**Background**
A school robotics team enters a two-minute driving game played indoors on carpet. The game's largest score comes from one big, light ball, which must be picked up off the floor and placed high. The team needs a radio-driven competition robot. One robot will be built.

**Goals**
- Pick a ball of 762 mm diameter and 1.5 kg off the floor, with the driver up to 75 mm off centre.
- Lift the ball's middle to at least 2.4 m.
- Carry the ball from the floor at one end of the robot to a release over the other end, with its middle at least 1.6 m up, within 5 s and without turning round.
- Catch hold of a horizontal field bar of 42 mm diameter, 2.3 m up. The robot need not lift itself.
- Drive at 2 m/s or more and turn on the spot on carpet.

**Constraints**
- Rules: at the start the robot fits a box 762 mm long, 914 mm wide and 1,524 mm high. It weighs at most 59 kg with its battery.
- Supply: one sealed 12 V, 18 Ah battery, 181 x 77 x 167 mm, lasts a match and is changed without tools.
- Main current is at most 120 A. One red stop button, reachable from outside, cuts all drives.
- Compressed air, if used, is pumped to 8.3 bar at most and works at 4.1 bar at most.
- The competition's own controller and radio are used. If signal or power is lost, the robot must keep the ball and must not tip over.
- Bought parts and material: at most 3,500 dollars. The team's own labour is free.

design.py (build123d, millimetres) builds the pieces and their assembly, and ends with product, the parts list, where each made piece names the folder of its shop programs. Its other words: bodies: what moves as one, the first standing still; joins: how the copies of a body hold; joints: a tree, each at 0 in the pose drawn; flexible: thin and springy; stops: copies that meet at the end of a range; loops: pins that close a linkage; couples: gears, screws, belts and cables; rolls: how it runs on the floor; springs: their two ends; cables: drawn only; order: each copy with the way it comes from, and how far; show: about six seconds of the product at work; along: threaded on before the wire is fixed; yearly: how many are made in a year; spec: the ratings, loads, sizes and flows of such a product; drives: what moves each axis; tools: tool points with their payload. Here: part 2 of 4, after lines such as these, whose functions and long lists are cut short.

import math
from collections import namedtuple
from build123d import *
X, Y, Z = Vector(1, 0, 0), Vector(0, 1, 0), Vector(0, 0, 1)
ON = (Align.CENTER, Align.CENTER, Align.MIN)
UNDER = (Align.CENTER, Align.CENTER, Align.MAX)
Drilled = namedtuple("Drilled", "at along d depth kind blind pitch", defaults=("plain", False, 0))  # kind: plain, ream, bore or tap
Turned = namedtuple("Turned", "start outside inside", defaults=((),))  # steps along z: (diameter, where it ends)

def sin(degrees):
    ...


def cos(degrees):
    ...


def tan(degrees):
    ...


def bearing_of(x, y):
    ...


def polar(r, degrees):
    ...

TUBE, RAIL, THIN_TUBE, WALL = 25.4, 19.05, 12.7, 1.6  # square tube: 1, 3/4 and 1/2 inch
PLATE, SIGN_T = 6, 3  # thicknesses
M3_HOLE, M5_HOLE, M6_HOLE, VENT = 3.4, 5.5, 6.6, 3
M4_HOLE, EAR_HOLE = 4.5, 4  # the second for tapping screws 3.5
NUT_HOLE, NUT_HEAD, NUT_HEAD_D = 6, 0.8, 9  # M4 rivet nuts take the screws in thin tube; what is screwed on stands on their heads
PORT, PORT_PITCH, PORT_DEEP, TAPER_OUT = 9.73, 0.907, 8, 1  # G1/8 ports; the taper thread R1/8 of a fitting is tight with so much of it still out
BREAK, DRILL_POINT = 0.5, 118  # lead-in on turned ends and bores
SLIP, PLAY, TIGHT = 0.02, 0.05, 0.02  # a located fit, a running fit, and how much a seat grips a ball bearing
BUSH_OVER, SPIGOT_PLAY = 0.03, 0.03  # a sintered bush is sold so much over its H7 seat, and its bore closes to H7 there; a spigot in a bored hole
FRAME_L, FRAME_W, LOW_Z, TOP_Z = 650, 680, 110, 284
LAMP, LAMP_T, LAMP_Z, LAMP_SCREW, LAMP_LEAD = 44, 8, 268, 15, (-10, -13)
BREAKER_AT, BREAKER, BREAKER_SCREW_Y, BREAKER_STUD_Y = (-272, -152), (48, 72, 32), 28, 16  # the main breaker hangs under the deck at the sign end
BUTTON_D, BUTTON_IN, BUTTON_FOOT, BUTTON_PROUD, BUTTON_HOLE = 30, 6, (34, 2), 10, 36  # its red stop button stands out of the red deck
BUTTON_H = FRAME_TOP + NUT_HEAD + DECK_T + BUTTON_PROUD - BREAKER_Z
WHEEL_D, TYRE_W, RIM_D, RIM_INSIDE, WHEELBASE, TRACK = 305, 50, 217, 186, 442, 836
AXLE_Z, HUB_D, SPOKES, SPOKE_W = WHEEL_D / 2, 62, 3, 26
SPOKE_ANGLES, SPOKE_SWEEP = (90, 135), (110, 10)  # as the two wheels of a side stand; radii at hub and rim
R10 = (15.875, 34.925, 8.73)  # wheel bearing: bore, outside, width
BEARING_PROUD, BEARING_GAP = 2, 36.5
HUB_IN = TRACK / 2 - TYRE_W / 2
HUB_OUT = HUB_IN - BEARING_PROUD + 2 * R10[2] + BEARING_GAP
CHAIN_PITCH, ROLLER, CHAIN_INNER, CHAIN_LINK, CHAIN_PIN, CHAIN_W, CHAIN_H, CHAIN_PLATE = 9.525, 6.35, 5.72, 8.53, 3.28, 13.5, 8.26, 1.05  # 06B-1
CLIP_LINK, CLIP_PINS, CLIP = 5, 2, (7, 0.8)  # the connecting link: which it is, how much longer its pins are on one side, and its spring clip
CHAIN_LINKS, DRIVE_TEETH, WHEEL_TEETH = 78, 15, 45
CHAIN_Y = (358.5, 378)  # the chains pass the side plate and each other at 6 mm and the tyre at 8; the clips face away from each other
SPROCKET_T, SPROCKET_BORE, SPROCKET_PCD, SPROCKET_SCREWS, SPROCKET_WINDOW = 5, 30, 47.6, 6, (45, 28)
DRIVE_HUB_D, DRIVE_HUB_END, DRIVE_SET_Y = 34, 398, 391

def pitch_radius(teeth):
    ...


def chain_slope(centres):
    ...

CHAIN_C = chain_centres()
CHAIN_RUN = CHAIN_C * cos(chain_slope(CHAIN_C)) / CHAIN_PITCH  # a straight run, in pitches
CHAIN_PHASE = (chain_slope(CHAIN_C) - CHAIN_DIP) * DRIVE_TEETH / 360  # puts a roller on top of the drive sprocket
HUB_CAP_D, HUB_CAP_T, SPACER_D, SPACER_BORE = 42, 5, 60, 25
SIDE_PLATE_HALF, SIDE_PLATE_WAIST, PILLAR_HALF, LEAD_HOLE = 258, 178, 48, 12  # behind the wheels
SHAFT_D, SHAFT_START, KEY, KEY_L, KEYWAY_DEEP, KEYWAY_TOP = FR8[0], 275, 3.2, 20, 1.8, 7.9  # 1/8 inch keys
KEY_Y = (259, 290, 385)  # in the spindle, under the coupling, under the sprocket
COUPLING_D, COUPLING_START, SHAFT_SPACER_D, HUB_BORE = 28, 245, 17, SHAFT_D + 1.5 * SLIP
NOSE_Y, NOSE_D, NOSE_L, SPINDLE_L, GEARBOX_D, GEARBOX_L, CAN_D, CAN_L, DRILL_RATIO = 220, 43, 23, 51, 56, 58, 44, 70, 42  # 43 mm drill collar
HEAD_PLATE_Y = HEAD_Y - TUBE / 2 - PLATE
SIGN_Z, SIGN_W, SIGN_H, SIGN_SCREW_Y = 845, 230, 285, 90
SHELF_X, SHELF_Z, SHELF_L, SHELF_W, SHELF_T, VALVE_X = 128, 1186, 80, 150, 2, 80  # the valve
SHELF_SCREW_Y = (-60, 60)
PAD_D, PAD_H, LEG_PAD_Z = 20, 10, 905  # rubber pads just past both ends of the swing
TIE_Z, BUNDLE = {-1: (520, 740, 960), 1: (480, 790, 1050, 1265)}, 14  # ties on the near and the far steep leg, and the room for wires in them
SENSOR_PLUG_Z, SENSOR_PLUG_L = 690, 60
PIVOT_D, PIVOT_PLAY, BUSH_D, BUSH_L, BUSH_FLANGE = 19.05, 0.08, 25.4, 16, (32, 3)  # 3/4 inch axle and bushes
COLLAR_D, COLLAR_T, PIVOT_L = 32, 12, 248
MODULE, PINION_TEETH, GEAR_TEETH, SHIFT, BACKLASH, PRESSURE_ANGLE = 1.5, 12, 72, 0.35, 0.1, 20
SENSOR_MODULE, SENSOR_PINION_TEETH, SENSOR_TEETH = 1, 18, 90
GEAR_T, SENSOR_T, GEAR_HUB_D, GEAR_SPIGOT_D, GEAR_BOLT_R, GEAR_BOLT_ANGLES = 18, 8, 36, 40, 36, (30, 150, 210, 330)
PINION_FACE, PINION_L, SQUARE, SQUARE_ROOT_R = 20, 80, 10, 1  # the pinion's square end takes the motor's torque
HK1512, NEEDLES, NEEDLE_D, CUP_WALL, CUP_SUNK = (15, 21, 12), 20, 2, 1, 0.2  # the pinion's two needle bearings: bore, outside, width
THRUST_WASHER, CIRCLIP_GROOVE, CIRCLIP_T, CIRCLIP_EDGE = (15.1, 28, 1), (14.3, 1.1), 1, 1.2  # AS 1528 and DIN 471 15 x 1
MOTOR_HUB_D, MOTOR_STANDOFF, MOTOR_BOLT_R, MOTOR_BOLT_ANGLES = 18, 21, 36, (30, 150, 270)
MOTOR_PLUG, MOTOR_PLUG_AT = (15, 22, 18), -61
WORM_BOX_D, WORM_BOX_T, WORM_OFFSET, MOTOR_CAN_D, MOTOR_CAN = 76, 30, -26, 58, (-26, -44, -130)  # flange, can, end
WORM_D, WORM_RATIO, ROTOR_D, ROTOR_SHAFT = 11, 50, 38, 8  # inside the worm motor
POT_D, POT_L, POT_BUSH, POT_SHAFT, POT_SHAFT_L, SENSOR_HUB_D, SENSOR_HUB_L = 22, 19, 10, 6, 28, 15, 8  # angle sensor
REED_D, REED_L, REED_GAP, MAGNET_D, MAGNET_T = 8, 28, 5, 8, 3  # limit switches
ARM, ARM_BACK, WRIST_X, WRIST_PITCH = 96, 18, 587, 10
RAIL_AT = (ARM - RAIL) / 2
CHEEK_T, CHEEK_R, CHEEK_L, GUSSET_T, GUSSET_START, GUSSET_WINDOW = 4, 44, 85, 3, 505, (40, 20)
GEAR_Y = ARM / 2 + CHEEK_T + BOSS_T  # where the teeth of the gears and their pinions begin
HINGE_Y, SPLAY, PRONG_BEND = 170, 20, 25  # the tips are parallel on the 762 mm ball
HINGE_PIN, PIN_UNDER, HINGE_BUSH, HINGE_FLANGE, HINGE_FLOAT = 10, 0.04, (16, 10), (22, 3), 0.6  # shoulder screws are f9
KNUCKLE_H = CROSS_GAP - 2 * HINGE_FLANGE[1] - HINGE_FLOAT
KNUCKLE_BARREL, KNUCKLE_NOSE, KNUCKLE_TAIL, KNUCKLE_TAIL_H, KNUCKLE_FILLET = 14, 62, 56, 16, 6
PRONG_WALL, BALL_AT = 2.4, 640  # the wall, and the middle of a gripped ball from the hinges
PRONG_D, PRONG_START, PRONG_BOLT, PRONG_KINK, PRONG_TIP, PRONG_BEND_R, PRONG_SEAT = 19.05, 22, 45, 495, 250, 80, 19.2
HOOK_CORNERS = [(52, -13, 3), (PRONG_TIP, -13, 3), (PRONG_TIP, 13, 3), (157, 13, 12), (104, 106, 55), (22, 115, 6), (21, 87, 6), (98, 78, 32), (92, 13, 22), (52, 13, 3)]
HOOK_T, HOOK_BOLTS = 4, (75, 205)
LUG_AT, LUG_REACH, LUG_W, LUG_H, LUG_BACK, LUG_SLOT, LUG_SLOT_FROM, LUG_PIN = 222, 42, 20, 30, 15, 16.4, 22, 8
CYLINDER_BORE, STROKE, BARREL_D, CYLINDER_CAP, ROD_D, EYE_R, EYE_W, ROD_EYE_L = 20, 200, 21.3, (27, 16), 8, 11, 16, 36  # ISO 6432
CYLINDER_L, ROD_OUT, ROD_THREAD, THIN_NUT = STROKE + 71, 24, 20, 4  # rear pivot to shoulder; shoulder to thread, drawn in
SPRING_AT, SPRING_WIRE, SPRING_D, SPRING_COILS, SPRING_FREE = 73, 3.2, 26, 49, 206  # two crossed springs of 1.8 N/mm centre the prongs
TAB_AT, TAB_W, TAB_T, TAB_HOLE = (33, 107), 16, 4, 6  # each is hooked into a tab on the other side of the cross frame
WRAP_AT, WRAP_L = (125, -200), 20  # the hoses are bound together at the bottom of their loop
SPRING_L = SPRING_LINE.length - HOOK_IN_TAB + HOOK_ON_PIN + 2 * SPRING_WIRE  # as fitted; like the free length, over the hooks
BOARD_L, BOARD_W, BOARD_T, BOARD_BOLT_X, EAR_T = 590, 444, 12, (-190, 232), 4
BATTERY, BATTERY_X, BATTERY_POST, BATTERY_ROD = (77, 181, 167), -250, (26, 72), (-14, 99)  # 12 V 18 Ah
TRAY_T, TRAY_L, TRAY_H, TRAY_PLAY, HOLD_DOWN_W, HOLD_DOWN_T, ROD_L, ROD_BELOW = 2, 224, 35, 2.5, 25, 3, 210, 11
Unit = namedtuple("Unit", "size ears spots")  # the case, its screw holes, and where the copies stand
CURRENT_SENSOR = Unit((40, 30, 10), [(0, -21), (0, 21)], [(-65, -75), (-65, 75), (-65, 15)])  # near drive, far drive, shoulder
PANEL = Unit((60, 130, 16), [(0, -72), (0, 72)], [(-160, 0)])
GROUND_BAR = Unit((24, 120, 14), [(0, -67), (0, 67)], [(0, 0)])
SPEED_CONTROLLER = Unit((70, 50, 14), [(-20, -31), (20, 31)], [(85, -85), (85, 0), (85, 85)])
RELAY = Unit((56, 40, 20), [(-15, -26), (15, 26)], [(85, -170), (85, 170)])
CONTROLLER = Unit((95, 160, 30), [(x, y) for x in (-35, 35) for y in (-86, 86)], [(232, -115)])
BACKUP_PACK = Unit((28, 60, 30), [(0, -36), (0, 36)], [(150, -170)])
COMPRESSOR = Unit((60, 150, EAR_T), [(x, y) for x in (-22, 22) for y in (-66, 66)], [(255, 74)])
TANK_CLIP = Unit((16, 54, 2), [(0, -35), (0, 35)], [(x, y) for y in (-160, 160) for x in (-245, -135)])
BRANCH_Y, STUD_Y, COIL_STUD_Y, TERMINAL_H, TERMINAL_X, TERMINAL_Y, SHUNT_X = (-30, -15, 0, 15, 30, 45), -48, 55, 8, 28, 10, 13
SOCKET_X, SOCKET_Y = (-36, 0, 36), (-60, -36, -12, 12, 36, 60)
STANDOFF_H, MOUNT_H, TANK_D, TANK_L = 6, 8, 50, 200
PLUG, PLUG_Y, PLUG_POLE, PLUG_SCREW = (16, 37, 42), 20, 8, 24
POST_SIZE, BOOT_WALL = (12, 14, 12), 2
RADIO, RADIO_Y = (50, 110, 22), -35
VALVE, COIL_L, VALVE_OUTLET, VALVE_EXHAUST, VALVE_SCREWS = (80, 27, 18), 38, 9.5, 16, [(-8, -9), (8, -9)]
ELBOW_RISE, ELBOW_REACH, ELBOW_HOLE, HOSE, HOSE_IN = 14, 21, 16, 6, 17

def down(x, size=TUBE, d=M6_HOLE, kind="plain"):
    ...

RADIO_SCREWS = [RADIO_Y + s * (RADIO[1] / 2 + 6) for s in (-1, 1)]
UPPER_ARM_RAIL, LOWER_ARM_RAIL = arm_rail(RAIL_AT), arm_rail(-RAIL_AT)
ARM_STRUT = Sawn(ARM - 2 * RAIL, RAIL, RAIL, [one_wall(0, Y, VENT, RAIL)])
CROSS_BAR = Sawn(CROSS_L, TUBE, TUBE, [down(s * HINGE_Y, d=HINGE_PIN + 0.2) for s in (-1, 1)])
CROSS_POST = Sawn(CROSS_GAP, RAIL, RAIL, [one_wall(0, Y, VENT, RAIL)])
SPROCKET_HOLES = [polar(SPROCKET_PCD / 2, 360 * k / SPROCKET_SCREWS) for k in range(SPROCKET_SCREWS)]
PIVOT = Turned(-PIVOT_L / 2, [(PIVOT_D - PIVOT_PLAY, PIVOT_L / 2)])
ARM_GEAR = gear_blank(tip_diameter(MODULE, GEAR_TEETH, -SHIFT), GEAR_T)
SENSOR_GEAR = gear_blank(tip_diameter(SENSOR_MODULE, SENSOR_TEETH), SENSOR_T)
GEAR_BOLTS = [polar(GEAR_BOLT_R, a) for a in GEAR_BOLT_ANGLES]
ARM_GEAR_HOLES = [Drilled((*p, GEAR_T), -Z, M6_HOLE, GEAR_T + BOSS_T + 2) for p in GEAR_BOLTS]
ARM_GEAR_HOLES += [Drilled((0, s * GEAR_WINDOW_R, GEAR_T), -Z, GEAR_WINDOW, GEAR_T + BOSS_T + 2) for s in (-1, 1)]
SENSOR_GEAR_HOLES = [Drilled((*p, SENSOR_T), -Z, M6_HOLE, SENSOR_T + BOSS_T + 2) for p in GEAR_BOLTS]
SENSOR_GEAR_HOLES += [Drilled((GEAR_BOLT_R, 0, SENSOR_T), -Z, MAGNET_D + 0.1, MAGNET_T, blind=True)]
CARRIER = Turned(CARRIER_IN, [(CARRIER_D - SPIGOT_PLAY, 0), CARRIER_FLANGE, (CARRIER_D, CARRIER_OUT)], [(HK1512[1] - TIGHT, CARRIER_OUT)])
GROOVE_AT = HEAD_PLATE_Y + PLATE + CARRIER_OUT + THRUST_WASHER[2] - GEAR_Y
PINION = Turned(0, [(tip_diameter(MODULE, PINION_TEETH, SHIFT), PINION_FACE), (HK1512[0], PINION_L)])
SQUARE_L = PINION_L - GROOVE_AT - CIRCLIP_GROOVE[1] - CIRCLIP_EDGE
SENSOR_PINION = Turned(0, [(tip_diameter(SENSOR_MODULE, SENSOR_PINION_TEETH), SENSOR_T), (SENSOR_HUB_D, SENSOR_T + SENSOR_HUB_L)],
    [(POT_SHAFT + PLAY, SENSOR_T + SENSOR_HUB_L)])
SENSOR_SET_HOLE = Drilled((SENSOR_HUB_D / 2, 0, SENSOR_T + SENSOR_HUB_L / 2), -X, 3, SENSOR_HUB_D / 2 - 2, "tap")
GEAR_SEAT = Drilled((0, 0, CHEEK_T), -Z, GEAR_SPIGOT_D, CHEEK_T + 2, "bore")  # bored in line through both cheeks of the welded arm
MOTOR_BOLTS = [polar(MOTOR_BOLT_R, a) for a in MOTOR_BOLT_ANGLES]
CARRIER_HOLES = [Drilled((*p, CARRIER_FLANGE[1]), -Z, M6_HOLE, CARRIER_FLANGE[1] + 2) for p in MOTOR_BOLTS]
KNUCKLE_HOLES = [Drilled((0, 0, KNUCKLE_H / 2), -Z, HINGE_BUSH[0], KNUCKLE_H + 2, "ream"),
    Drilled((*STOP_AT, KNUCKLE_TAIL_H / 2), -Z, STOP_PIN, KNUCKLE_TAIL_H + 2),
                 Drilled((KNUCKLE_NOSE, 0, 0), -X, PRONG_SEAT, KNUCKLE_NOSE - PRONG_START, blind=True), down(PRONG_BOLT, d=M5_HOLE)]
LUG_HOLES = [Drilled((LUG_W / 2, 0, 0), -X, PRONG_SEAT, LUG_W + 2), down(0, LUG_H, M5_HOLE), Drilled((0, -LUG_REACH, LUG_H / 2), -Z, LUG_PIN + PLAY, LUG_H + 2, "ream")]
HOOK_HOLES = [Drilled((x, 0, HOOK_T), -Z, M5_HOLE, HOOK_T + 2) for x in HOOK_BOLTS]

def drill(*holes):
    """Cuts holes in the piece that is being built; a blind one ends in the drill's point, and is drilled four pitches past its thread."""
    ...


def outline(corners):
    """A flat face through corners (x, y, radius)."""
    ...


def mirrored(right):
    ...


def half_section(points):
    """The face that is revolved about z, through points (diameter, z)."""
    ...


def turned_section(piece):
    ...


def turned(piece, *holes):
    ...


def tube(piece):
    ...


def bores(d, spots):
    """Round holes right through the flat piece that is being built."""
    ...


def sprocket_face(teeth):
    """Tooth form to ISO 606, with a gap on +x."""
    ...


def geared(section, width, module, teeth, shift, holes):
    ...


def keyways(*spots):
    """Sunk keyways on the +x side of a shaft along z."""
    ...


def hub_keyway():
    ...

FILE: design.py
def make_team_sign():
    with BuildPart() as sign:
        with BuildSketch():
            with Locations((0, RAIL / 2 - SIGN_H / 2)):
                RectangleRounded(SIGN_W, SIGN_H, 3)
        extrude(amount=SIGN_T)
        bores(M4_HOLE, [(s * SIGN_SCREW_Y, 0) for s in (-1, 1)])
    return sign.part


def make_valve_shelf():
    with BuildPart() as shelf:
        with BuildSketch():
            with Locations((RAIL / 2 - SHELF_L / 2, 0)):
                RectangleRounded(SHELF_L, SHELF_W, 6)
        extrude(amount=SHELF_T)
        bores(M4_HOLE, [(0, y) for y in SHELF_SCREW_Y])
        bores(M3_HOLE, [(VALVE_X - SHELF_X - y, x) for x, y in VALVE_SCREWS])
        bores(ELBOW_HOLE, [(VALVE_X - SHELF_X + VALVE[1] / 2 + ELBOW_RISE, 0)])
    return shelf.part


# Shoulder
def make_shoulder_axle():
    return turned(PIVOT)


def make_arm_gear():
    return geared(turned_section(ARM_GEAR), GEAR_T, MODULE, GEAR_TEETH, -SHIFT, ARM_GEAR_HOLES)


def square_end():
    with BuildSketch() as square:
        RectangleRounded(SQUARE, SQUARE, BREAK)
    return square.sketch


def make_shoulder_pinion():
    with BuildPart() as milled:
        with BuildSketch(Plane.XY.offset(PINION_L)):
            Circle(HK1512[0])
            add(square_end(), mode=Mode.SUBTRACT)
        extrude(amount=-SQUARE_L)
        fillet(milled.faces().sort_by(Axis.Z)[0].inner_wires()[0].edges(), SQUARE_ROOT_R)
    with BuildPart() as pinion:
        add(geared(turned_section(PINION), PINION_FACE, MODULE, PINION_TEETH, SHIFT, []))
        with BuildSketch(Plane.XY.offset(GROOVE_AT)):
            Circle(HK1512[0])
            Circle(CIRCLIP_GROOVE[0] / 2, mode=Mode.SUBTRACT)
        extrude(amount=CIRCLIP_GROOVE[1], mode=Mode.SUBTRACT)
        add(milled.part, mode=Mode.SUBTRACT)
    return pinion.part


def make_pinion_housing():
    return turned(CARRIER, *CARRIER_HOLES)


def make_sensor_gear():
    return geared(turned_section(SENSOR_GEAR), SENSOR_T, SENSOR_MODULE, SENSOR_TEETH, 0, SENSOR_GEAR_HOLES)


def make_sensor_pinion():
    return geared(turned_section(SENSOR_PINION), SENSOR_T, SENSOR_MODULE, SENSOR_PINION_TEETH, 0, [SENSOR_SET_HOLE])


# Arm
def make_upper_arm_rail():
    return tube(UPPER_ARM_RAIL)


def make_lower_arm_rail():
    return tube(LOWER_ARM_RAIL)


def make_arm_strut():
    return tube(ARM_STRUT)


def make_arm_cheek():
    with BuildPart() as cheek:
        with BuildSketch():
            Circle(CHEEK_R)
            Rectangle(CHEEK_L, 2 * CHEEK_R, align=(Align.MIN, Align.CENTER))
            with Locations((CHEEK_L, 0)):
                Circle(RAIL_AT - RAIL / 2 - 5, mode=Mode.SUBTRACT)
        extrude(amount=CHEEK_T)
        bores(M6_HOLE, GEAR_BOLTS)
        drill(GEAR_SEAT)
    return cheek.part


def make_wrist_gusset():
    slant = CHEEK_R * tan(WRIST_PITCH)
    with BuildPart() as gusset:
        with BuildSketch():
            add(outline([(GUSSET_START - WRIST_X, -CHEEK_R, 4), (slant, -CHEEK_R, 0), (-slant, CHEEK_R, 0), (GUSSET_START - WRIST_X, CHEEK_R, 4)]))
            with Locations(((GUSSET_START - WRIST_X) / 2, 0)):
                SlotOverall(*GUSSET_WINDOW, rotation=90, mode=Mode.SUBTRACT)
        extrude(amount=GUSSET_T)
    return gusset.part


def make_cross_bar():
    return tube(CROSS_BAR)


def make_cross_post():
    return tube(CROSS_POST)


def make_spring_tab():
    """Lies across a cross bar, short of its back edge by a weld's leg."""
    with BuildPart() as tab:
        with BuildSketch():
            with Locations((TAB_AT[0], 0)):
                Circle(TAB_W / 2)
                Rectangle(TAB_AT[0] + TUBE / 2 - TAB_T, TAB_W, align=(Align.MAX, Align.CENTER))
        extrude(amount=TAB_T)
        bores(TAB_HOLE, [(TAB_AT[0], 0)])
    return tab.part


# Prongs
def knuckle_face():
    upper = [(KNUCKLE_NOSE, TUBE / 2, 0), (KNUCKLE_BARREL, TUBE / 2, KNUCKLE_FILLET), (KNUCKLE_BARREL, KNUCKLE_H / 2, 1), (-KNUCKLE_BARREL, KNUCKLE_H / 2, 1),
             (-KNUCKLE_BARREL, KNUCKLE_TAIL_H / 2, KNUCKLE_FILLET), (-KNUCKLE_TAIL, KNUCKLE_TAIL_H / 2, 3)]
    return outline(upper + [(x, -z, radius) for x, z, radius in reversed(upper)])


def make_knuckle():
    with BuildPart() as knuckle:
        with BuildSketch(Plane.XZ):
            add(knuckle_face())
        extrude(amount=TUBE / 2, both=True)
        drill(*KNUCKLE_HOLES)
    return knuckle.part


def lug_face():
    end = -LUG_REACH - LUG_W / 2
    return outline(mirrored([(LUG_W / 2, end, LUG_W / 2 - 1), (LUG_W / 2, LUG_BACK, 2)]))


def make_cylinder_lug():
    with BuildPart() as lug:
        extrude(lug_face(), amount=LUG_H / 2, both=True)
        with Locations((0, -LUG_SLOT_FROM - LUG_REACH / 2, 0)):
            Box(2 * LUG_W, LUG_REACH, LUG_SLOT, mode=Mode.SUBTRACT)
        drill(*LUG_HOLES)
    return lug.part


def make_prong():
    tip = Plane((PRONG_KINK, 0, 0), x_dir=(*polar(1, -PRONG_BEND), 0), z_dir=Z)
    with BuildPart() as prong:
        with BuildLine() as path:
            FilletPolyline((PRONG_START, 0), (PRONG_KINK, 0), tip.from_local_coords((PRONG_TIP, 0, 0)), radius=PRONG_BEND_R)
        with BuildSketch(Plane.YZ.offset(PRONG_START)):
            Circle(PRONG_D / 2)
            Circle(PRONG_D / 2 - PRONG_WALL, mode=Mode.SUBTRACT)
        sweep(path=path.line)
        drill(*[down(x, PRONG_D + 1, M5_HOLE) for x in (PRONG_BOLT, SPRING_AT, LUG_AT)])
        drill(*[Drilled(tip.from_local_coords((x, PRONG_D, 0)), -tip.y_dir, M5_HOLE, 2 * PRONG_D) for x in HOOK_BOLTS])
    return prong.part


def make_hook():
    with BuildPart() as hook:
        extrude(outline(HOOK_CORNERS), amount=HOOK_T, dir=Z)
        drill(*HOOK_HOLES)
    return hook.part


def make_centring_spring():
    mean = SPRING_D - SPRING_WIRE
    coiled = SPRING_L - 2 * mean
    wall = SPRING_COILS * math.pi * SPRING_WIRE**2 / 4 / coiled
    with BuildPart() as spring:
        with BuildSketch(Plane.XY.offset(mean)):
            Circle(SPRING_D / 2)
            Circle(SPRING_D / 2 - wall, mode=Mode.SUBTRACT)
        extrude(amount=coiled)
        with Locations(Plane(Z * SPRING_D / 2, x_dir=Z, z_dir=X), Plane(Z * (SPRING_L - SPRING_D / 2), x_dir=-Z, z_dir=Y)):
            Torus(mean / 2, SPRING_WIRE / 2)
            with Locations((mean / 2, 0)):  # the wire's run from the last coil to the loop
                Box(wall, SPRING_WIRE, SPRING_D - wall)
    return spring.part


# Bought: screws, nuts and washers
BUTTON_HEAD = {4: (7.6, 2.2, 2.5), 5: (9.5, 2.75, 3), 6: (10.5, 3.3, 4), 8: (14, 4.4, 5)}  # ISO 7380: across, high, key
CAP_HEAD = {3: (5.5, 3, 2.5), 6: (10, 6, 5), 8: (13, 5.5, 4), 10: (16, 7, 5)}  # ISO 4762; 8 and 10: shoulder screws, ISO 7379
PAN_HEAD = {2.9: (5.5, 2.4), 3.5: (6.6, 2.9)}
LOCK_NUT = {3: (5.5, 2.4, 4), 5: (8, 4.7, 6.2), 6: (10, 5.2, 7), 8: (13, 6.8, 9.2), 12: (18, 10.8, 14.4)}  # ISO 10511: across flats, hexagon, over all
WASHER = {6: (6.4, 12, 1.6), 8: (8.4, 16, 1.6)}  # ISO 7089
HEAVY_WASHER = (13, 35, 5)  # DIN 6340: bridges an axle's slot


def hexagon(flats, z):
    with BuildSketch(Plane.XY.offset(z)) as six:
        RegularPolygon(flats / 2, 6, major_radius=False)
    return six.sketch


def shank(d, length):
    point = min(0.12 * d, 0.6)
    return [(0, -length), (d - 2 * point, -length), (d, point - length), (d, 0)]


def button_screw(d, length):
    head, high, key = BUTTON_HEAD[d]
    with BuildPart() as screw:
        revolve(half_section(shank(d, length) + [(head, 0), (head, 0.15 * high), (0.9 * head, 0.4 * high), (0.5 * head, high), (0, high)]), Axis.Z)
        extrude(hexagon(key, high), amount=-0.6 * high, mode=Mode.SUBTRACT)
    return screw.part


def cap_screw(d, length, thread=0, thread_l=0):
    head, high, key = CAP_HEAD[d]
    stem = shank(thread, length + thread_l)[:-1] + [(thread, -length), (d - PIN_UNDER, -length), (d - PIN_UNDER, 0)] if thread else shank(d, length)
    with BuildPart() as screw:
        revolve(half_section(stem + [(head, 0), (head, 0.9 * high), (0.9 * head, high), (0, high)]), Axis.Z)
        extrude(hexagon(key, high), amount=-0.55 * high, mode=Mode.SUBTRACT)
    return screw.part


def tapping_screw(d, length):
    head, high = PAN_HEAD[d]
    with BuildPart() as screw:
        revolve(half_section([(0, -length), (0.2 * d, -length), (d, 0.8 * d - length), (d, 0), (head, 0), (head, 0.58 * high), (0.65 * head, high), (0, high)]), Axis.Z)
        with Locations(Pos(Z=high), Pos(Z=high) * Rot(Z=90)):
            Box(0.55 * head, 0.18 * d, high, mode=Mode.SUBTRACT)
    return screw.part


def set_screw(d, length):
    with BuildPart() as screw:
        revolve(half_section(shank(d, length) + [(0, 0)]), Axis.Z)
        extrude(hexagon(d / 2, 0), amount=-0.4 * length, mode=Mode.SUBTRACT)
    return screw.part


def nut(d, flats, high, over_all=0):
    with BuildPart() as part:
        extrude(hexagon(flats, 0), amount=high)
        if over_all:
            revolve(half_section([(0, high), (0.94 * flats, high), (0.8 * flats, over_all), (0, over_all)]), Axis.Z)
        Hole(d / 2)
    return part.part


def ring(bore, outside, high):
    with BuildPart() as part:
        Cylinder(outside / 2, high, align=ON)
        Hole(bore / 2)
    return part.part


SPRING_PIN = {8: (1.5, 1.8)}  # ISO 8752: wall, and length of the tapered ends


def spring_pin(d, length):
    """As it sits in its drilled hole; free, it is a tenth larger."""
    wall, taper = SPRING_PIN[d]
    with BuildPart() as part:
        Cylinder(d / 2, length, align=UNDER)
        chamfer(part.edges().filter_by(GeomType.CIRCLE), taper, wall / 2)
        Hole(d / 2 - wall)
        Box(0.12 * d, d, length, align=(Align.CENTER, Align.MAX, Align.MAX), mode=Mode.SUBTRACT)
    return part.part


def make_rivet_nut():
    """M4 with a flat head; the collar that its neck folds to behind the wall is left off."""
    with BuildPart() as part:
        revolve(half_section([(4, -10), (NUT_HOLE - 0.8, -10), (NUT_HOLE, -9.6), (NUT_HOLE, 0), (NUT_HEAD_D, 0), (NUT_HEAD_D, NUT_HEAD), (4.4, NUT_HEAD), (4.4, -5.5),
            (4, -5.5)]), Axis.Z)
    return part.part


def make_wing_nut():
    with BuildPart() as wing:
        Cone(6, 4.8, 7.8, align=ON)
        with BuildSketch(Plane.XZ):
            Polygon((-5, 2.8), (5, 2.8), (15, 13.8), (10.2, 15.6), (3.5, 7.8), (-3.5, 7.8), (-10.2, 15.6), (-15, 13.8), align=None)
        extrude(amount=1.2, both=True)
        Hole(3)
    return wing.part


def make_battery_rod():
    with BuildPart() as rod:
        Cylinder(3, ROD_L, align=UNDER)
        chamfer(rod.edges().group_by(Axis.Z)[0], 0.6)
    return rod.part


def make_key():
    with BuildPart() as key:
        extrude(keyways(0), amount=KEY)
    return key.part


# Bought: bearings and bushes
def race(bearing):
    return bearing[0] + 0.3 * (bearing[1] - bearing[0])


def inner_ring(bearing):
    bore, _, wide = bearing
    with BuildPart() as part:
        revolve(half_section([(bore + 0.6, 0), (race(bearing), 0), (race(bearing), wide), (bore + 0.6, wide), (bore, wide - 0.3), (bore, 0.3)]), Axis.Z)
    return part.part


def outer_ring(bearing, flange=None):
    """With its balls and its two sunk seals; a flange lies at the top."""
    bore, outside, wide = bearing
    lip, gap = outside - 0.24 * (outside - bore), race(bearing) + 0.2
    top = [(outside, wide - flange[1]), (flange[0], wide - flange[1]), (flange[0], wide)] if flange else [(outside, wide - 0.3), (outside - 0.6, wide)]
    with BuildPart() as part:
        revolve(half_section([(gap, 0.4), (lip, 0.4), (lip, 0), (outside - 0.6, 0), (outside, 0.3), *top, (lip, wide), (lip, wide - 0.4), (gap, wide - 0.4)]), Axis.Z)
    return part.part


def make_needle_cup():
    bore, outside, wide = HK1512
    with BuildPart() as cup:
        Cylinder(outside / 2, wide)
        fillet(cup.edges().filter_by(GeomType.CIRCLE), 0.8 * CUP_WALL)
        Cylinder(outside / 2 - CUP_WALL, wide - 2 * CUP_WALL, mode=Mode.SUBTRACT)
        Cylinder(bore / 2 + 0.2 * NEEDLE_D, wide, mode=Mode.SUBTRACT)
    return Pos(0, 0, wide / 2) * cup.part


def make_needles():
    middle, room = (HK1512[0] + NEEDLE_D) / 2, HK1512[2] - 2 * CUP_WALL
    with BuildPart() as needles:
        Cylinder(middle + 0.25 * NEEDLE_D, room - 0.2)  # the cage
        Cylinder(middle - 0.2 * NEEDLE_D, room, mode=Mode.SUBTRACT)
        with PolarLocations(middle, NEEDLES):
            Cylinder(NEEDLE_D / 2 - 0.01, room - 0.4 * NEEDLE_D - 0.6)
    return Pos(0, 0, HK1512[2] / 2) * needles.part


def make_circlip():
    inner, lug, back, lug_w, gap, hole = CIRCLIP_GROOVE[0] / 2, 3.6, 2.2, 3.4, 3.3, 1.7
    ears = [(s * (gap + lug_w) / 2, -0.6 * inner) for s in (-1, 1)]
    with BuildPart() as clip:
        with BuildSketch():
            with Locations((0, 0.2 * back)):
                Circle(inner + 0.8 * back)
            with Locations(*ears):
                Rectangle(lug_w, inner + lug, align=(Align.CENTER, Align.MAX))
            Circle(inner + lug, mode=Mode.INTERSECT)
            Circle(inner, mode=Mode.SUBTRACT)
            Rectangle(gap, inner + 2 * lug, align=(Align.CENTER, Align.MAX), mode=Mode.SUBTRACT)
        extrude(amount=CIRCLIP_T)
        bores(hole, [(x, -math.sqrt((inner + lug - hole) ** 2 - x**2)) for x, _ in ears])
    return clip.part


def flanged_bush(bore, seat, length, flange):
    low, outside = flange[1] - length, seat + BUSH_OVER
    with BuildPart() as bush:
        revolve(half_section([(bore, low + 0.4), (bore + 0.8, low), (outside - 0.8, low), (outside, low + 0.4), (outside, 0), (flange[0], 0), (flange[0], flange[1]),
            (bore + 0.8, flange[1]), (bore, flange[1] - 0.4)]), Axis.Z)
    return bush.part


def make_collar():
    with BuildPart() as collar:
        revolve(turned_section(Turned(0, [(COLLAR_D, COLLAR_T)], [(PIVOT_D, COLLAR_T)])), Axis.Z)
        drill(Drilled((COLLAR_D / 2, 0, COLLAR_T / 2), -X, 6, COLLAR_D / 2))
    return collar.part


# Bought: wheels, chains and sprockets
def wheel_windows():
    with BuildSketch() as windows:
        Circle(RIM_INSIDE / 2 - 1)
        with PolarLocations(RIM_INSIDE / 4, SPOKES):
            Rectangle(RIM_INSIDE / 2 + 4, SPOKE_W, mode=Mode.SUBTRACT)
        fillet([v for v in windows.vertices() if Vector(v).length < HUB_D], SPOKE_SWEEP[0])
        fillet([v for v in windows.vertices() if Vector(v).length > RIM_INSIDE / 2 - 2 and min(abs(Vector(v).rotate(Axis.Z, 360 * k / SPOKES).Y)
            for k in range(SPOKES)) < SPOKE_W], SPOKE_SWEEP[1])
    return windows.sketch


def make_wheel_centre():
    inner, outer, bead = HUB_IN - TRACK / 2, HUB_OUT - TRACK / 2, RIM_D - 14
    with BuildPart() as wheel:
        Cylinder(RIM_INSIDE / 2 + 2, 12)
        extrude(wheel_windows(), amount=6, both=True, mode=Mode.SUBTRACT)
        revolve(half_section([(RIM_INSIDE, -8), (RIM_INSIDE + 14, -15), (RIM_D - 6, -18), (RIM_D, -18), (RIM_D, -15), (bead, -14), (bead, 14), (RIM_D, 15), (RIM_D, 18),
            (RIM_D - 6, 18), (RIM_INSIDE + 14, 15), (RIM_INSIDE, 8)]), Axis.Z)
        rib = extrude(half_section([(2 * HUB_D / 3, inner + 5), (RIM_INSIDE + 4, -8), (RIM_INSIDE + 4, 8), (2 * HUB_D / 3, outer - 6)]), amount=SPOKE_W / 5, both=True,
            mode=Mode.PRIVATE)
        with PolarLocations(0, SPOKES):
            add(rib)
        revolve(half_section([(0, inner), (HUB_D, inner), (HUB_D, 8), (HUB_CAP_D + 4, outer), (0, outer)]), Axis.Z)
        drill(Drilled((0, 0, outer), -Z, R10[1] - 2 * TIGHT, R10[2]), Drilled((0, 0, inner), Z, R10[1] - 2 * TIGHT, R10[2] - BEARING_PROUD),
            Drilled((0, 0, inner), Z, R10[1] - 4, TYRE_W + 4))
        drill(*[Drilled((*spot, inner), Z, 5, 18) for spot in SPROCKET_HOLES])
    return wheel.part


def make_tyre():
    crown = TYRE_W / 2
    with BuildPart() as tyre:
        with BuildSketch(Plane.XZ):
            with Locations((WHEEL_D / 2 - crown - 2, 0)):
                SlotOverall(TYRE_W + 4, TYRE_W)
                SlotOverall(TYRE_W - 6, TYRE_W - 12, mode=Mode.SUBTRACT)
            Polygon((0, -crown), (RIM_D / 2, -crown), (RIM_D / 2, -15), (RIM_D / 2 - 7, -14), (RIM_D / 2 - 7, 14), (RIM_D / 2, 15), (RIM_D / 2, crown), (0, crown),
                align=None, mode=Mode.SUBTRACT)
            with Locations(*[(WHEEL_D / 2 - crown + crown * cos(a), crown * sin(a)) for a in (-34, -12, 12, 34)]):
                Circle(1.2, mode=Mode.SUBTRACT)  # ribbed tread
        revolve(axis=Axis.Z)
    return tyre.part


def chain_pin(s):
    """Where the pin lies that is s pitches along the chain, clockwise from the top of the drive sprocket."""
    r1, r2, slope = pitch_radius(DRIVE_TEETH), pitch_radius(WHEEL_TEETH), chain_slope(CHAIN_C)
    wrap = WHEEL_TEETH * (0.5 + slope / 180)
    if s < CHAIN_RUN:
        return Vector(*polar(r1, 90 + slope)) + Vector(*polar(s * CHAIN_PITCH, slope))
    if s < CHAIN_RUN + wrap:
        return X * CHAIN_C + Vector(*polar(r2, 90 + slope - (s - CHAIN_RUN) * 360 / WHEEL_TEETH))
    if s < 2 * CHAIN_RUN + wrap:
        return X * CHAIN_C + Vector(*polar(r2, -90 - slope)) + Vector(*polar((s - CHAIN_RUN - wrap) * CHAIN_PITCH, 180 - slope))
    return Vector(*polar(r1, -90 - slope - (s - 2 * CHAIN_RUN - wrap) * 360 / DRIVE_TEETH))


def make_roller_chain():
    pins = [chain_pin((k + CHAIN_PHASE) % CHAIN_LINKS) for k in range(CHAIN_LINKS + 1)]
    links = [Location((p + q) / 2, (0, 0, bearing_of(q.X - p.X, q.Y - p.Y))) for p, q in zip(pins, pins[1:])]
    with BuildPart() as chain:
        for first, (inside, outside) in enumerate(((CHAIN_INNER, CHAIN_LINK), (CHAIN_LINK, CHAIN_LINK + 2 * CHAIN_PLATE))):
            with BuildSketch(Plane.XY.offset(inside / 2), Plane.XY.offset(-outside / 2)):
                with Locations(*links[first::2]):
                    SlotCenterToCenter(CHAIN_PITCH, CHAIN_H - first)
            extrude(amount=(outside - inside) / 2)
        with Locations(*pins[:-1]):
            Cylinder(ROLLER / 2, CHAIN_INNER)
            Cylinder(CHAIN_PIN / 2, CHAIN_W)
        with Locations(*pins[CLIP_LINK : CLIP_LINK + 2]):
            Cylinder(CHAIN_PIN / 2, CHAIN_W / 2 + CLIP_PINS, align=ON)
        with BuildSketch(Plane.XY.offset(CHAIN_W / 2)):
            with Locations(links[CLIP_LINK]):
                SlotCenterToCenter(CHAIN_PITCH, CLIP[0])
        extrude(amount=CLIP[1])
    return chain.part


def make_drive_sprocket():
    """Two rows of teeth for two single chains; z = 0 is its inner face."""
    with BuildPart() as sprocket:
        Cylinder(DRIVE_HUB_D / 2, DRIVE_HUB_END - CHAIN_Y[0] + SPROCKET_T / 2, align=ON)
        for y in CHAIN_Y:
            extrude(sprocket_face(DRIVE_TEETH).moved(Pos(Z=y - CHAIN_Y[0])), amount=SPROCKET_T, dir=Z)
        Hole(HUB_BORE / 2)
        hub_keyway()
        drill(Drilled((DRIVE_HUB_D / 2, 0, DRIVE_SET_Y - CHAIN_Y[0] + SPROCKET_T / 2), -X, 5, DRIVE_HUB_D / 2))
    return sprocket.part


# Bought: the drill gearmotor, along z with the shoulder behind its collar at z = 0
DRILL_TAIL = -GEARBOX_L - CAN_L


def make_drill_gearbox():
    with BuildPart() as gearbox:
        revolve(half_section([(CAN_D - 8, -GEARBOX_L), (GEARBOX_D - 6, -GEARBOX_L), (GEARBOX_D - 6, 6 - GEARBOX_L), (GEARBOX_D, 6 - GEARBOX_L), (GEARBOX_D, -6),
            (GEARBOX_D - 6, 0), (NOSE_D, 0), (NOSE_D, NOSE_L - 1),
                              (NOSE_D - 2, NOSE_L), (SHAFT_D + 0.1, NOSE_L), (SHAFT_D + 0.1, -5.8), (GEARBOX_D - 10, -5.8), (GEARBOX_D - 10, 10 - GEARBOX_L),
                                  (CAN_D - 8, 10 - GEARBOX_L)]), Axis.Z)
    return gearbox.part


def make_drill_can():
    with BuildPart() as can:
        revolve(half_section([(5.1, DRILL_TAIL - 4), (14, DRILL_TAIL - 4), (14, DRILL_TAIL), (CAN_D - 2, DRILL_TAIL), (CAN_D, DRILL_TAIL + 1), (CAN_D, -GEARBOX_L),
            (5.1, -GEARBOX_L), (5.1, -GEARBOX_L - 4),
                              (30, -GEARBOX_L - 4), (30, DRILL_TAIL + 5), (5.1, DRILL_TAIL + 5)]), Axis.Z)
        with Locations((-14, 0, DRILL_TAIL), (14, 0, DRILL_TAIL)):
            Box(2, 6.3, 6, align=UNDER)  # brush terminals
        with Locations((0, 0, DRILL_TAIL + 12)):
            Box(14, CAN_D, 6, mode=Mode.SUBTRACT)  # cooling slots
    return can.part

def make_drill_armature():
    sun, stack = 10 - GEARBOX_L, -GEARBOX_L - 10
    with BuildPart() as armature:
        revolve(half_section([(0, DRILL_TAIL - 4), (5, DRILL_TAIL - 4), (5, DRILL_TAIL + 6), (11, DRILL_TAIL + 6), (11, DRILL_TAIL + 17), (24, DRILL_TAIL + 19),
            (29, DRILL_TAIL + 25), (29, stack), (22, stack + 5), (5, stack + 5),
                              (5, sun), (9, sun), (9, sun + 12), (0, sun + 12)]), Axis.Z)
    return armature.part


def make_drill_spindle():
    """With both planet carriers and their planets, which roll between the suns and the gearbox's ring."""
    first, ring_d = 11 - GEARBOX_L, GEARBOX_D - 11
    with BuildPart() as spindle:
        revolve(half_section([(0, first + 12), (ring_d - 3, first + 12), (ring_d - 3, first + 17), (9, first + 17), (9, -13), (ring_d - 3, -13), (ring_d - 3, -6),
            (SHAFT_D, -6),
                              (SHAFT_D, SPINDLE_L - 1), (SHAFT_D - 2, SPINDLE_L), (0, SPINDLE_L)]), Axis.Z)
        for z, high in ((first, 12), (first + 19, -13 - first - 19)):
            with Locations((0, 0, z)), PolarLocations((ring_d + 10) / 4, 3):
                Cylinder((ring_d - 10) / 4, high, align=ON)
        extrude(keyways(KEY_Y[0] - NOSE_Y), amount=KEY, mode=Mode.SUBTRACT)
    return spindle.part


# Bought: the worm gearmotor, with its feet on z = 0 and its shaft toward +z
WORM_Z = -MOTOR_STANDOFF - WORM_BOX_T / 2
WORM_AXIS = Plane((WORM_OFFSET, 0, WORM_Z), x_dir=X, z_dir=-Y)
WORM_WHEEL_D = 2 * abs(WORM_OFFSET) - WORM_D - 0.4
FLANGE_AT, CAN_AT, CAN_END = [-y for y in MOTOR_CAN]


def round_the_worm(points, mode=Mode.ADD):
    revolve(WORM_AXIS * half_section(points), Axis(WORM_AXIS.origin, WORM_AXIS.z_dir), mode=mode)


def make_worm_housing():
    with BuildPart() as housing:
        with Locations((0, 0, WORM_Z)):
            Cylinder(WORM_BOX_D / 2, WORM_BOX_T)
        fillet(housing.edges().group_by(Axis.Z)[0], 5)
        with Locations((0, 0, -MOTOR_STANDOFF - WORM_BOX_T)):
            Cone(13, 17, 4, align=UNDER)
        round_the_worm([(0, -32), (WORM_BOX_T - 8, -32), (WORM_BOX_T - 4, -28), (WORM_BOX_T - 4, FLANGE_AT), (MOTOR_CAN_D, FLANGE_AT + 6), (MOTOR_CAN_D, CAN_AT),
            (0, CAN_AT)])
        with Locations(*[(x, y, 0) for x, y in MOTOR_BOLTS]):
            Cylinder(7, MOTOR_STANDOFF + 8, align=UNDER)
            Cylinder(3, 14, align=UNDER, mode=Mode.SUBTRACT)
        with Locations((0, 0, WORM_Z)):
            Cylinder(WORM_WHEEL_D / 2 + 2, WORM_BOX_T - 10, mode=Mode.SUBTRACT)
            Cylinder(MOTOR_HUB_D / 2 + PLAY, WORM_BOX_T, align=ON, mode=Mode.SUBTRACT)
        seat = ROTOR_SHAFT + 2 * PLAY
        round_the_worm([(0, -26.1), (seat, -26.1), (seat, -16), (WORM_D + 3, -16), (WORM_D + 3, 18), (seat, 18), (seat, CAN_AT - 8), (ROTOR_D, CAN_AT - 8),
            (ROTOR_D, CAN_AT), (0, CAN_AT)], Mode.SUBTRACT)
    return housing.part


def make_worm_can():
    """The steel can with its two magnets and the rear bush."""
    bore, seat = ROTOR_D + 1, ROTOR_SHAFT + 2 * PLAY
    with BuildPart() as can:
        round_the_worm([(MOTOR_CAN_D - 5, CAN_AT), (MOTOR_CAN_D, CAN_AT), (MOTOR_CAN_D, CAN_END - 5), (MOTOR_CAN_D - 10, CAN_END), (16, CAN_END), (16, CAN_END + 5),
            (0, CAN_END + 5), (0, CAN_END + 2.1),
                        (seat, CAN_END + 2.1), (seat, CAN_END - 6), (bore, CAN_END - 6), (bore, CAN_AT + 20), (MOTOR_CAN_D - 5, CAN_AT + 20)])
    return can.part


def make_worm_armature():
    """Worm, commutator and wound stack on one shaft."""
    with BuildPart() as armature:
        round_the_worm([(0, -26), (ROTOR_SHAFT, -26), (ROTOR_SHAFT, -14), (WORM_D, -13), (WORM_D, 13), (ROTOR_SHAFT, 14), (ROTOR_SHAFT, CAN_AT - 4), (20, CAN_AT - 4),
            (20, CAN_AT + 10), (ROTOR_D - 6, CAN_AT + 14),
                        (ROTOR_D, CAN_AT + 22), (ROTOR_D, CAN_END - 16), (ROTOR_D - 10, CAN_END - 8), (ROTOR_SHAFT, CAN_END - 8), (ROTOR_SHAFT, CAN_END + 2),
                            (0, CAN_END + 2)])
    return armature.part


def make_worm_shaft():
    with BuildPart() as shaft:
        with Locations((0, 0, WORM_Z)):
            Cylinder(WORM_WHEEL_D / 2, WORM_BOX_T - 10.4)  # worm wheel
            Cylinder(MOTOR_HUB_D / 2, WORM_BOX_T / 2, align=ON)
            Box(SQUARE + 2 * PLAY, SQUARE + 2 * PLAY, WORM_BOX_T, mode=Mode.SUBTRACT)  # hollow square output
        chamfer(shaft.edges().group_by(Axis.Z)[-1].filter_by(GeomType.LINE), BREAK)
    return shaft.part


def make_worm_plug():
    """Keyed, on the side of the can; the leads come from below."""
    with BuildPart() as plug:
        with Locations((WORM_OFFSET + MOTOR_CAN_D / 2 - 2, MOTOR_PLUG_AT, WORM_Z)):
            Box(MOTOR_PLUG[0] + 2, *MOTOR_PLUG[1:], align=(Align.MIN, Align.CENTER, Align.CENTER))
        chamfer(plug.edges().group_by(Axis.X)[-1], 1.5)
        round_the_worm([(0, CAN_AT), (MOTOR_CAN_D, CAN_AT), (MOTOR_CAN_D, CAN_END), (0, CAN_END)], Mode.SUBTRACT)
    return plug.part


# Bought: sensors
def make_potentiometer():
    with BuildPart() as pot:
        Cylinder(POT_D / 2, POT_L, align=UNDER)
        Cylinder(POT_BUSH / 2, PLATE + 5.5, align=ON)
        with Locations(*[(0, -POT_D / 2, -z) for z in (5, 10, 15)]):
            Box(3, 8, 0.8)
        Cylinder(POT_SHAFT / 2 + PLAY, PLATE + 5.5, align=ON, mode=Mode.SUBTRACT)
    return pot.part


def make_potentiometer_shaft():
    with BuildPart() as shaft:
        Cylinder(POT_SHAFT / 2, POT_SHAFT_L, align=ON)
        with Locations((POT_SHAFT - 0.5, 0, PLATE + 6)):
            Box(POT_SHAFT, POT_SHAFT, POT_SHAFT_L, align=ON, mode=Mode.SUBTRACT)
    return shaft.part


REED_IN = HEAD_PLATE_Y + PLATE - GEAR_Y - SENSOR_T - REED_GAP


def make_reed_switch():
    """A threaded barrel with its sensing face at -z; z = 0 is the plate's outer face."""
    with BuildPart() as switch:
        with Locations((0, 0, -REED_IN)):
            Cylinder(REED_D / 2, REED_L, align=ON)
        chamfer(switch.edges().filter_by(GeomType.CIRCLE), 0.6)
    return switch.part


def make_sensor_plug():
    """One half of the pair that parts the sensors' leads when the tower comes off; it lies along z."""
    with BuildPart() as plug:
        Box(BUNDLE, TUBE, SENSOR_PLUG_L / 2, align=ON)
        chamfer(plug.edges().group_by(Axis.Z)[-1], 2)
    return plug.part


def make_magnet():
    with BuildPart() as magnet:
        Cylinder(MAGNET_D / 2, MAGNET_T, align=ON)
        chamfer(magnet.edges().filter_by(GeomType.CIRCLE), 0.2)
    return magnet.part


# Bought: the grip cylinder, along z with its rear pivot at the origin and along x; the ports face +y
CYLINDER_PORTS = (EYE_R + CYLINDER_CAP[1] / 2, CYLINDER_L - CYLINDER_CAP[1] / 2)


def make_cylinder_body():
    with BuildPart() as body:
        with Locations(*[(0, 0, z) for z in CYLINDER_PORTS]):
            Cylinder(CYLINDER_CAP[0] / 2, CYLINDER_CAP[1])
        chamfer(body.edges().filter_by(GeomType.CIRCLE), BREAK)
        with Locations((0, 0, EYE_R)):
            Cylinder(BARREL_D / 2, CYLINDER_L - EYE_R + ROD_OUT - 4, align=ON)
        Box(EYE_W, 2 * EYE_R, EYE_R, align=ON)
        Cylinder(EYE_R, EYE_W, rotation=(0, 90, 0))
        drill(Drilled((EYE_W, 0, 0), -X, LUG_PIN + PLAY, 2 * EYE_W),
            Drilled((0, 0, EYE_R + CYLINDER_CAP[1]), Z, CYLINDER_BORE, CYLINDER_L - EYE_R - 2 * CYLINDER_CAP[1]),
            Drilled((0, 0, CYLINDER_L / 2), Z, ROD_D + 0.2, CYLINDER_L))
        drill(*[Drilled((0, CYLINDER_CAP[0] / 2, z), -Y, PORT, 7) for z in CYLINDER_PORTS])
    return body.part


def make_piston_rod():
    """Drawn fully in."""
    low = EYE_R + CYLINDER_CAP[1]
    with BuildPart() as rod:
        with Locations((0, 0, low)):
            Cylinder(CYLINDER_BORE / 2 - 0.1, CYLINDER_L - CYLINDER_CAP[1] - STROKE - low, align=ON)
            Cylinder(ROD_D / 2, CYLINDER_L + ROD_OUT + ROD_THREAD - low, align=ON)
        chamfer(rod.edges().group_by(Axis.Z)[-1], 0.6)
    return rod.part


def make_rod_eye():
    with BuildPart() as eye:
        Cylinder(EYE_R, EYE_W, rotation=(0, 90, 0))
        Cylinder(6.5, ROD_EYE_L, align=UNDER)
        drill(Drilled((EYE_W, 0, 0), -X, LUG_PIN + PLAY, 2 * EYE_W), Drilled((0, 0, -ROD_EYE_L), Z, ROD_D, ROD_THREAD))
    return eye.part


# Bought: air parts. Each has a taper thread R1/8 below z = 0, which seals on PTFE tape and can stop at any angle
def stub(flats=13, high=5):
    """Thread and hexagon, under the body that has been built on z = 0; the taper is drawn straight."""
    Cylinder(flats, TAPER_OUT, align=ON, mode=Mode.SUBTRACT)
    extrude(hexagon(flats, TAPER_OUT), amount=high - TAPER_OUT)
    revolve(half_section(shank(PORT, 6)[:-1] + [(PORT, TAPER_OUT), (0, TAPER_OUT)]), Axis.Z)


def make_elbow():
    with BuildPart() as elbow:
        Cylinder(6, ELBOW_RISE + 6.4, align=ON)
        stub()
        with Locations(Plane((0, 0, ELBOW_RISE), z_dir=X)):
            Cylinder(5.8, ELBOW_REACH - 2.5, align=ON)
            Cylinder(5, ELBOW_REACH, align=ON)
        drill(Drilled((0, 0, -6), Z, 4, ELBOW_RISE + 7), Drilled((ELBOW_REACH, 0, ELBOW_RISE), -X, HOSE + 0.2, ELBOW_REACH + 2))
    return elbow.part


def make_silencer():
    with BuildPart() as silencer:
        Cone(5.5, 4, 14, align=ON)
        Cylinder(2, 21, align=ON)  # throttle screw
        stub(12, 4)
    return silencer.part


def make_relief_valve():
    with BuildPart() as valve:
        Cylinder(6, 34, align=ON)
        Cylinder(2, 42, align=ON)
        stub(14, 10)
    return valve.part


def make_pressure_switch():
    with BuildPart() as switch:
        Cylinder(10, 42, align=ON)
        stub(22, 14)
        with Locations((-5, 0, 42), (5, 0, 42)):
            Box(1, 6.3, 8, align=ON)
    return switch.part


def make_gauge():
    with BuildPart() as gauge:
        with Locations(Plane((0, 0, 36), z_dir=Y)):
            Cylinder(20, 22)
            with Locations((0, 0, 11)):
                Cylinder(18, 2, mode=Mode.SUBTRACT)
        stub(12, 18)
    return gauge.part


def make_vent_valve():
    with BuildPart() as valve:
        Cylinder(5, 34, align=ON)
        stub(14, 26)
        with Locations((-12, 0, 16)):
            Box(12, 6, 6)
        with Locations((-19, 0, 22)):
            Box(4, 8, 26)  # lever
    return valve.part


def make_regulator():
    with BuildPart() as regulator:
        with Locations((0, 0, 6)):
            Box(30, 30, 30, align=ON)
        stub(14, 6)
        with Locations((0, 0, 36)):
            Cone(14, 11, 20, align=ON)
        with Locations((0, 0, 56)):
            Cylinder(14, 18, align=ON)  # knob
        drill(*[Drilled((s * 15, 0, 21), X * -s, PORT, PORT_DEEP) for s in (-1, 1)])
    return regulator.part


def make_air_tank():
    with BuildPart() as tank:
        revolve(half_section([(0, 0), (TANK_D - 8, 0), (TANK_D, 4), (TANK_D, TANK_L - 4), (TANK_D - 8, TANK_L), (PORT, TANK_L), (PORT, TANK_L - 10),
            (TANK_D - 2, TANK_L - 10), (TANK_D - 2, 10), (0, 10)]), Axis.Z)
    return tank.part


def make_tank_clip():
    wide, over, thick = TANK_CLIP.size
    with BuildPart() as clip:
        with BuildSketch(Plane.YZ):
            with Locations((0, TANK_D / 2)):
                Circle(over / 2)
            Rectangle(over, TANK_D / 2, align=(Align.CENTER, Align.MIN))
            Rectangle(2 * TANK_CLIP.ears[1][1] + 14, EAR_T, align=(Align.CENTER, Align.MIN))
            with Locations((0, TANK_D / 2)):
                Circle(over / 2 - thick, mode=Mode.SUBTRACT)
            Rectangle(TANK_D, TANK_D, mode=Mode.SUBTRACT)
        extrude(amount=wide / 2, both=True)
        bores(EAR_HOLE, TANK_CLIP.ears)
    return clip.part


COMPRESSOR_PORT = (0, 42, 104)


def make_compressor():
    with BuildPart() as compressor:
        Box(*COMPRESSOR.size, align=ON)
        with Locations(Plane((0, -56, 31), z_dir=Y)):
            Cylinder(28.5, 76, align=ON)  # motor
        with Locations((0, 38, EAR_T)):
            Box(56, 42, 58, align=ON)  # crankcase
        with Locations((*COMPRESSOR_PORT[:2], 0)):
            Cylinder(15, COMPRESSOR_PORT[2], align=ON)
        with Locations(*[(*COMPRESSOR_PORT[:2], z) for z in range(68, 100, 7)]):
            Cylinder(19, 3, align=ON)  # fins
        drill(Drilled(COMPRESSOR_PORT, -Z, PORT, PORT_DEEP))
        bores(EAR_HOLE, COMPRESSOR.ears)
    return compressor.part


def make_valve_body():
    with BuildPart() as valve:
        Box(*VALVE, align=ON)
        bores(M3_HOLE, VALVE_SCREWS)
        drill(*[Drilled((x, VALVE[1] / 2, VALVE[2] / 2), -Y, PORT, PORT_DEEP) for x in (-VALVE_OUTLET, VALVE_OUTLET)])
        drill(*[Drilled((x, -VALVE[1] / 2, VALVE[2] / 2), Y, PORT, PORT_DEEP) for x in (-VALVE_EXHAUST, 0, VALVE_EXHAUST)])
    return valve.part


def make_valve_coil():
    with BuildPart() as coil:
        with Locations((-(VALVE[0] + COIL_L) / 2, 0, 0.3)):
            Box(COIL_L, VALVE[1] - 1, VALVE[2] - 0.6, align=ON)
        chamfer(coil.edges().filter_by(Axis.X), 1)
    return coil.part


# Bought: battery and cased electronics
def cased(unit, hole=EAR_HOLE):
    """The case of a unit, with a screwing ear at each of its holes."""
    with BuildSketch() as foot:
        with Locations(*[(x, y - math.copysign(3, y)) for x, y in unit.ears]):
            SlotCenterToCenter(6, 11, rotation=90)
        with Locations(*unit.ears):
            Circle(hole / 2, mode=Mode.SUBTRACT)
    with BuildSketch() as case:
        RectangleRounded(*unit.size[:2], 3)
    return [extrude(foot.sketch, amount=EAR_T, mode=Mode.PRIVATE), extrude(case.sketch, amount=unit.size[2], mode=Mode.PRIVATE)]


def terminals(d, z, spots):
    with Locations(*[(x, y, z) for x, y in spots]):
        Cylinder(d / 2, TERMINAL_H, align=ON)


def make_battery():
    with BuildPart() as battery:
        Box(*BATTERY, align=ON)
        fillet(battery.edges().filter_by(Axis.Z), 4)
        with Locations(*[(BATTERY_POST[0], s * BATTERY_POST[1], BATTERY[2]) for s in (-1, 1)]):
            Box(*POST_SIZE, align=ON)
    return battery.part


def make_terminal_boot():
    with BuildPart() as boot:
        Box(POST_SIZE[0] + 2 * BOOT_WALL, POST_SIZE[1] + 2 * BOOT_WALL, POST_SIZE[2] + BOOT_WALL, align=ON)
        with Locations(Plane((0, 0, POST_SIZE[2] / 2), z_dir=X)):
            Cylinder(5.5, 22, align=ON)
            Cylinder(4, 22, align=ON, mode=Mode.SUBTRACT)
        Box(POST_SIZE[0] - 0.9, POST_SIZE[1] - 0.9, POST_SIZE[2], align=ON, mode=Mode.SUBTRACT)
    return boot.part


def make_main_breaker():
    """Hangs from z = 0, with its studs below."""
    with BuildPart() as breaker:
        Box(*BREAKER, align=UNDER)
        fillet(breaker.edges().filter_by(Axis.Z), 3)
        with Locations(*[(0, s * BREAKER_STUD_Y, -BREAKER[2]) for s in (-1, 1)]):
            Box(*POST_SIZE, align=UNDER)
        drill(*[Drilled((0, s * BREAKER_SCREW_Y, 0), -Z, 4, 15) for s in (-1, 1)])
        add(make_stop_button(), mode=Mode.SUBTRACT)
    return breaker.part


def make_stop_button():
    """Its foot is shut in the breaker's case; the latch under it is left out."""
    with BuildPart() as button:
        with Locations((0, 0, -BUTTON_IN)):
            Cylinder(BUTTON_FOOT[0] / 2, BUTTON_FOOT[1], align=ON)
            Cylinder(BUTTON_D / 2, BUTTON_IN + BUTTON_H, align=ON)
        fillet(button.edges().group_by(Axis.Z)[-1], 4)
    return button.part


def make_current_sensor():
    with BuildPart() as sensor:
        add(cased(CURRENT_SENSOR))
        terminals(8, CURRENT_SENSOR.size[2], [(s * SHUNT_X, 0) for s in (-1, 1)])
        terminals(5, CURRENT_SENSOR.size[2], [(0, TERMINAL_Y)])  # signal
    return sensor.part


def make_breaker_panel():
    with BuildPart() as panel:
        add(cased(PANEL))
        terminals(10, PANEL.size[2], [(0, STUD_Y)])
        terminals(6, PANEL.size[2], [(20, y) for y in BRANCH_Y])
        with Locations(*[(-8, y, PANEL.size[2]) for y in BRANCH_Y]):
            Box(32, 8, 18, align=ON)  # branch breakers
    return panel.part


def make_ground_bar():
    with BuildPart() as bar:
        add(cased(GROUND_BAR))
        terminals(10, GROUND_BAR.size[2], [(0, STUD_Y)])
        terminals(7, GROUND_BAR.size[2], [(0, y) for y in (*BRANCH_Y, COIL_STUD_Y)])
    return bar.part


def make_speed_controller():
    with BuildPart() as controller:
        add(cased(SPEED_CONTROLLER))
        terminals(8, SPEED_CONTROLLER.size[2], [(i * TERMINAL_X, j * TERMINAL_Y) for i in (-1, 1) for j in (-1, 1)])
        terminals(5, SPEED_CONTROLLER.size[2], [(TERMINAL_X, 2 * TERMINAL_Y)])  # pulse input
        Box(40, 40, 48, align=ON)
        with Locations((0, 0, 42)):
            Cylinder(18.5, 6, align=ON, mode=Mode.SUBTRACT)  # fan
            Cylinder(9, 5, align=ON)
            with PolarLocations(13, 7):
                Box(10, 1, 4, align=ON)
    return controller.part


def make_relay():
    with BuildPart() as relay:
        add(cased(RELAY))
        terminals(6, RELAY.size[2], [(i * 2 * TERMINAL_Y, j * TERMINAL_Y) for i in (-1, 1) for j in (-1, 1)] + [(8, 0)])
        with Locations((-4, 0, RELAY.size[2])):
            Box(5, 19, 12, align=ON)  # fuse
    return relay.part


def make_controller():
    with BuildPart() as controller:
        add(cased(CONTROLLER))
        with Locations(*[(x, y, CONTROLLER.size[2]) for x in SOCKET_X for y in SOCKET_Y]):
            Box(9, 18, TERMINAL_H, align=ON)
    return controller.part


def make_backup_pack():
    with BuildPart() as pack:
        add(cased(BACKUP_PACK))
        terminals(6, BACKUP_PACK.size[2], [(0, -5)])
    return pack.part


def make_radio():
    with BuildPart() as radio:
        add(cased(Unit(RADIO, [(0, y - RADIO_Y) for y in RADIO_SCREWS], ()), M4_HOLE))
        with Locations((-RADIO[0] / 2, 0, RADIO[2] / 2)):
            Box(10, 31, 12)  # serial socket
    return radio.part


def make_fixed_plug():
    with BuildPart() as plug:
        Box(PLUG[1], PLUG[2], PLUG[0], align=(Align.CENTER, Align.MAX, Align.MIN))
        with Locations((0, -TUBE / 4, 0)):
            Box(2 * PLUG_SCREW + 11, TUBE / 2, EAR_T, align=ON)
        bores(M4_HOLE, [(s * PLUG_SCREW, -TUBE / 4) for s in (-1, 1)])
        with Locations((0, 0, PLUG[0] / 2)):
            Box(PLUG[1] - 5, 24, PLUG[0] - 5, mode=Mode.SUBTRACT)
    return plug.part


def make_free_plug():
    with BuildPart() as plug:
        Box(PLUG[1], PLUG[2], PLUG[0], align=(Align.CENTER, Align.MIN, Align.MIN))
        with Locations((0, 0, PLUG[0] / 2)):
            Box(PLUG[1] - 5, 23, PLUG[0] - 5)
    return plug.part


def make_team_lamp():
    with BuildPart() as lamp:
        with BuildSketch():
            RectangleRounded(LAMP, LAMP, 3)
        extrude(amount=LAMP_T)
        with Locations((0, -4, LAMP_T)):
            Cone(15, 11, 6, align=ON)
        bores(M4_HOLE, [(s * LAMP_SCREW, TOP_Z - LAMP_Z) for s in (-1, 1)])
    return lamp.part


def make_stop_pad():
    with BuildPart() as pad:
        Cone(PAD_D / 2, PAD_D / 2 - 2, PAD_H, align=ON)
        drill(Drilled((0, 0, 0), Z, 4.4, PAD_H), Drilled((0, 0, EAR_T), Z, 9, PAD_H))
    return pad.part


RIB_GRIP = 0.08  # how much wider a plug's ribs are than its tube


def make_tube_plug():
    ribs = PRONG_D - 2 * PRONG_WALL + RIB_GRIP
    with BuildPart() as plug:
        revolve(half_section([(0, -10), *[p for z in (-10, -7, -4) for p in ((ribs - 2, z), (ribs, z + 1.5), (ribs, z + 2), (ribs - 2, z + 2))], (ribs - 2, 0),
            (PRONG_D, 0), (PRONG_D, 1.5), (PRONG_D - 4, 3), (0, 3)]), Axis.Z)
    return plug.part


def make_square_plug():
    ribs = TUBE - 2 * WALL + RIB_GRIP
    with BuildPart() as plug:
        Box(TUBE, TUBE, 4, align=ON)
        fillet(plug.edges().group_by(Axis.Z)[-1], 1.6)
        Box(ribs - 2.4, ribs - 2.4, 13, align=UNDER)
        with Locations(*[(0, 0, -z) for z in (3, 7, 11)]):
            Box(ribs, ribs, 0.9)
        Box(ribs - 5.6, ribs - 5.6, 13, align=UNDER, mode=Mode.SUBTRACT)
    return plug.part


def make_grommet():
    bore, flange, lip = LEAD_HOLE - 4, LEAD_HOLE + 4, LEAD_HOLE + 1.2
    with BuildPart() as grommet:
        revolve(half_section([(bore, -2), (LEAD_HOLE - 1, -2), (lip, 0), (LEAD_HOLE, 0), (LEAD_HOLE, PLATE), (flange, PLATE), (flange, PLATE + 2), (bore, PLATE + 2)]),
            Axis.Z)
    return grommet.part


def make_hose_tie():
    """Round an arm rail and the hose that lies at its corner."""
    rail, hose = RAIL / 2, RAIL / 2 + HOSE
    inside = [(-rail, -rail, 0), (rail, -rail, 0), (hose, hose - 4, 0), (hose, hose, 2.9), (hose - 4, hose, 0), (-rail, rail, 0)]
    with BuildPart() as tie:
        with BuildSketch():
            add(outline(inside))
            offset(amount=1)
            with Locations((0, -rail - 2.5)):
                Rectangle(6, 4)
            add(outline(inside), mode=Mode.SUBTRACT)
        extrude(amount=1.8, both=True)
    return tie.part


def make_hose_wrap():
    """Round two hoses that lie side by side along z."""
    with BuildPart() as wrap:
        with BuildSketch():
            SlotCenterToCenter(HOSE, HOSE + 2)
            SlotCenterToCenter(HOSE, HOSE, mode=Mode.SUBTRACT)
        extrude(amount=WRAP_L / 2, both=True)
    return wrap.part


def make_cable_tie():
    with BuildPart() as tie:
        with BuildSketch():
            with Locations((BUNDLE / 2, 0)):
                RectangleRounded(TUBE + BUNDLE + 2.4, TUBE + 2.4, 1.5)
                Rectangle(TUBE + BUNDLE, TUBE, mode=Mode.SUBTRACT)
            with Locations((TUBE / 2 + BUNDLE + 3, 0)):
                Rectangle(5, 7)
        extrude(amount=2.4, both=True)
    return tie.part
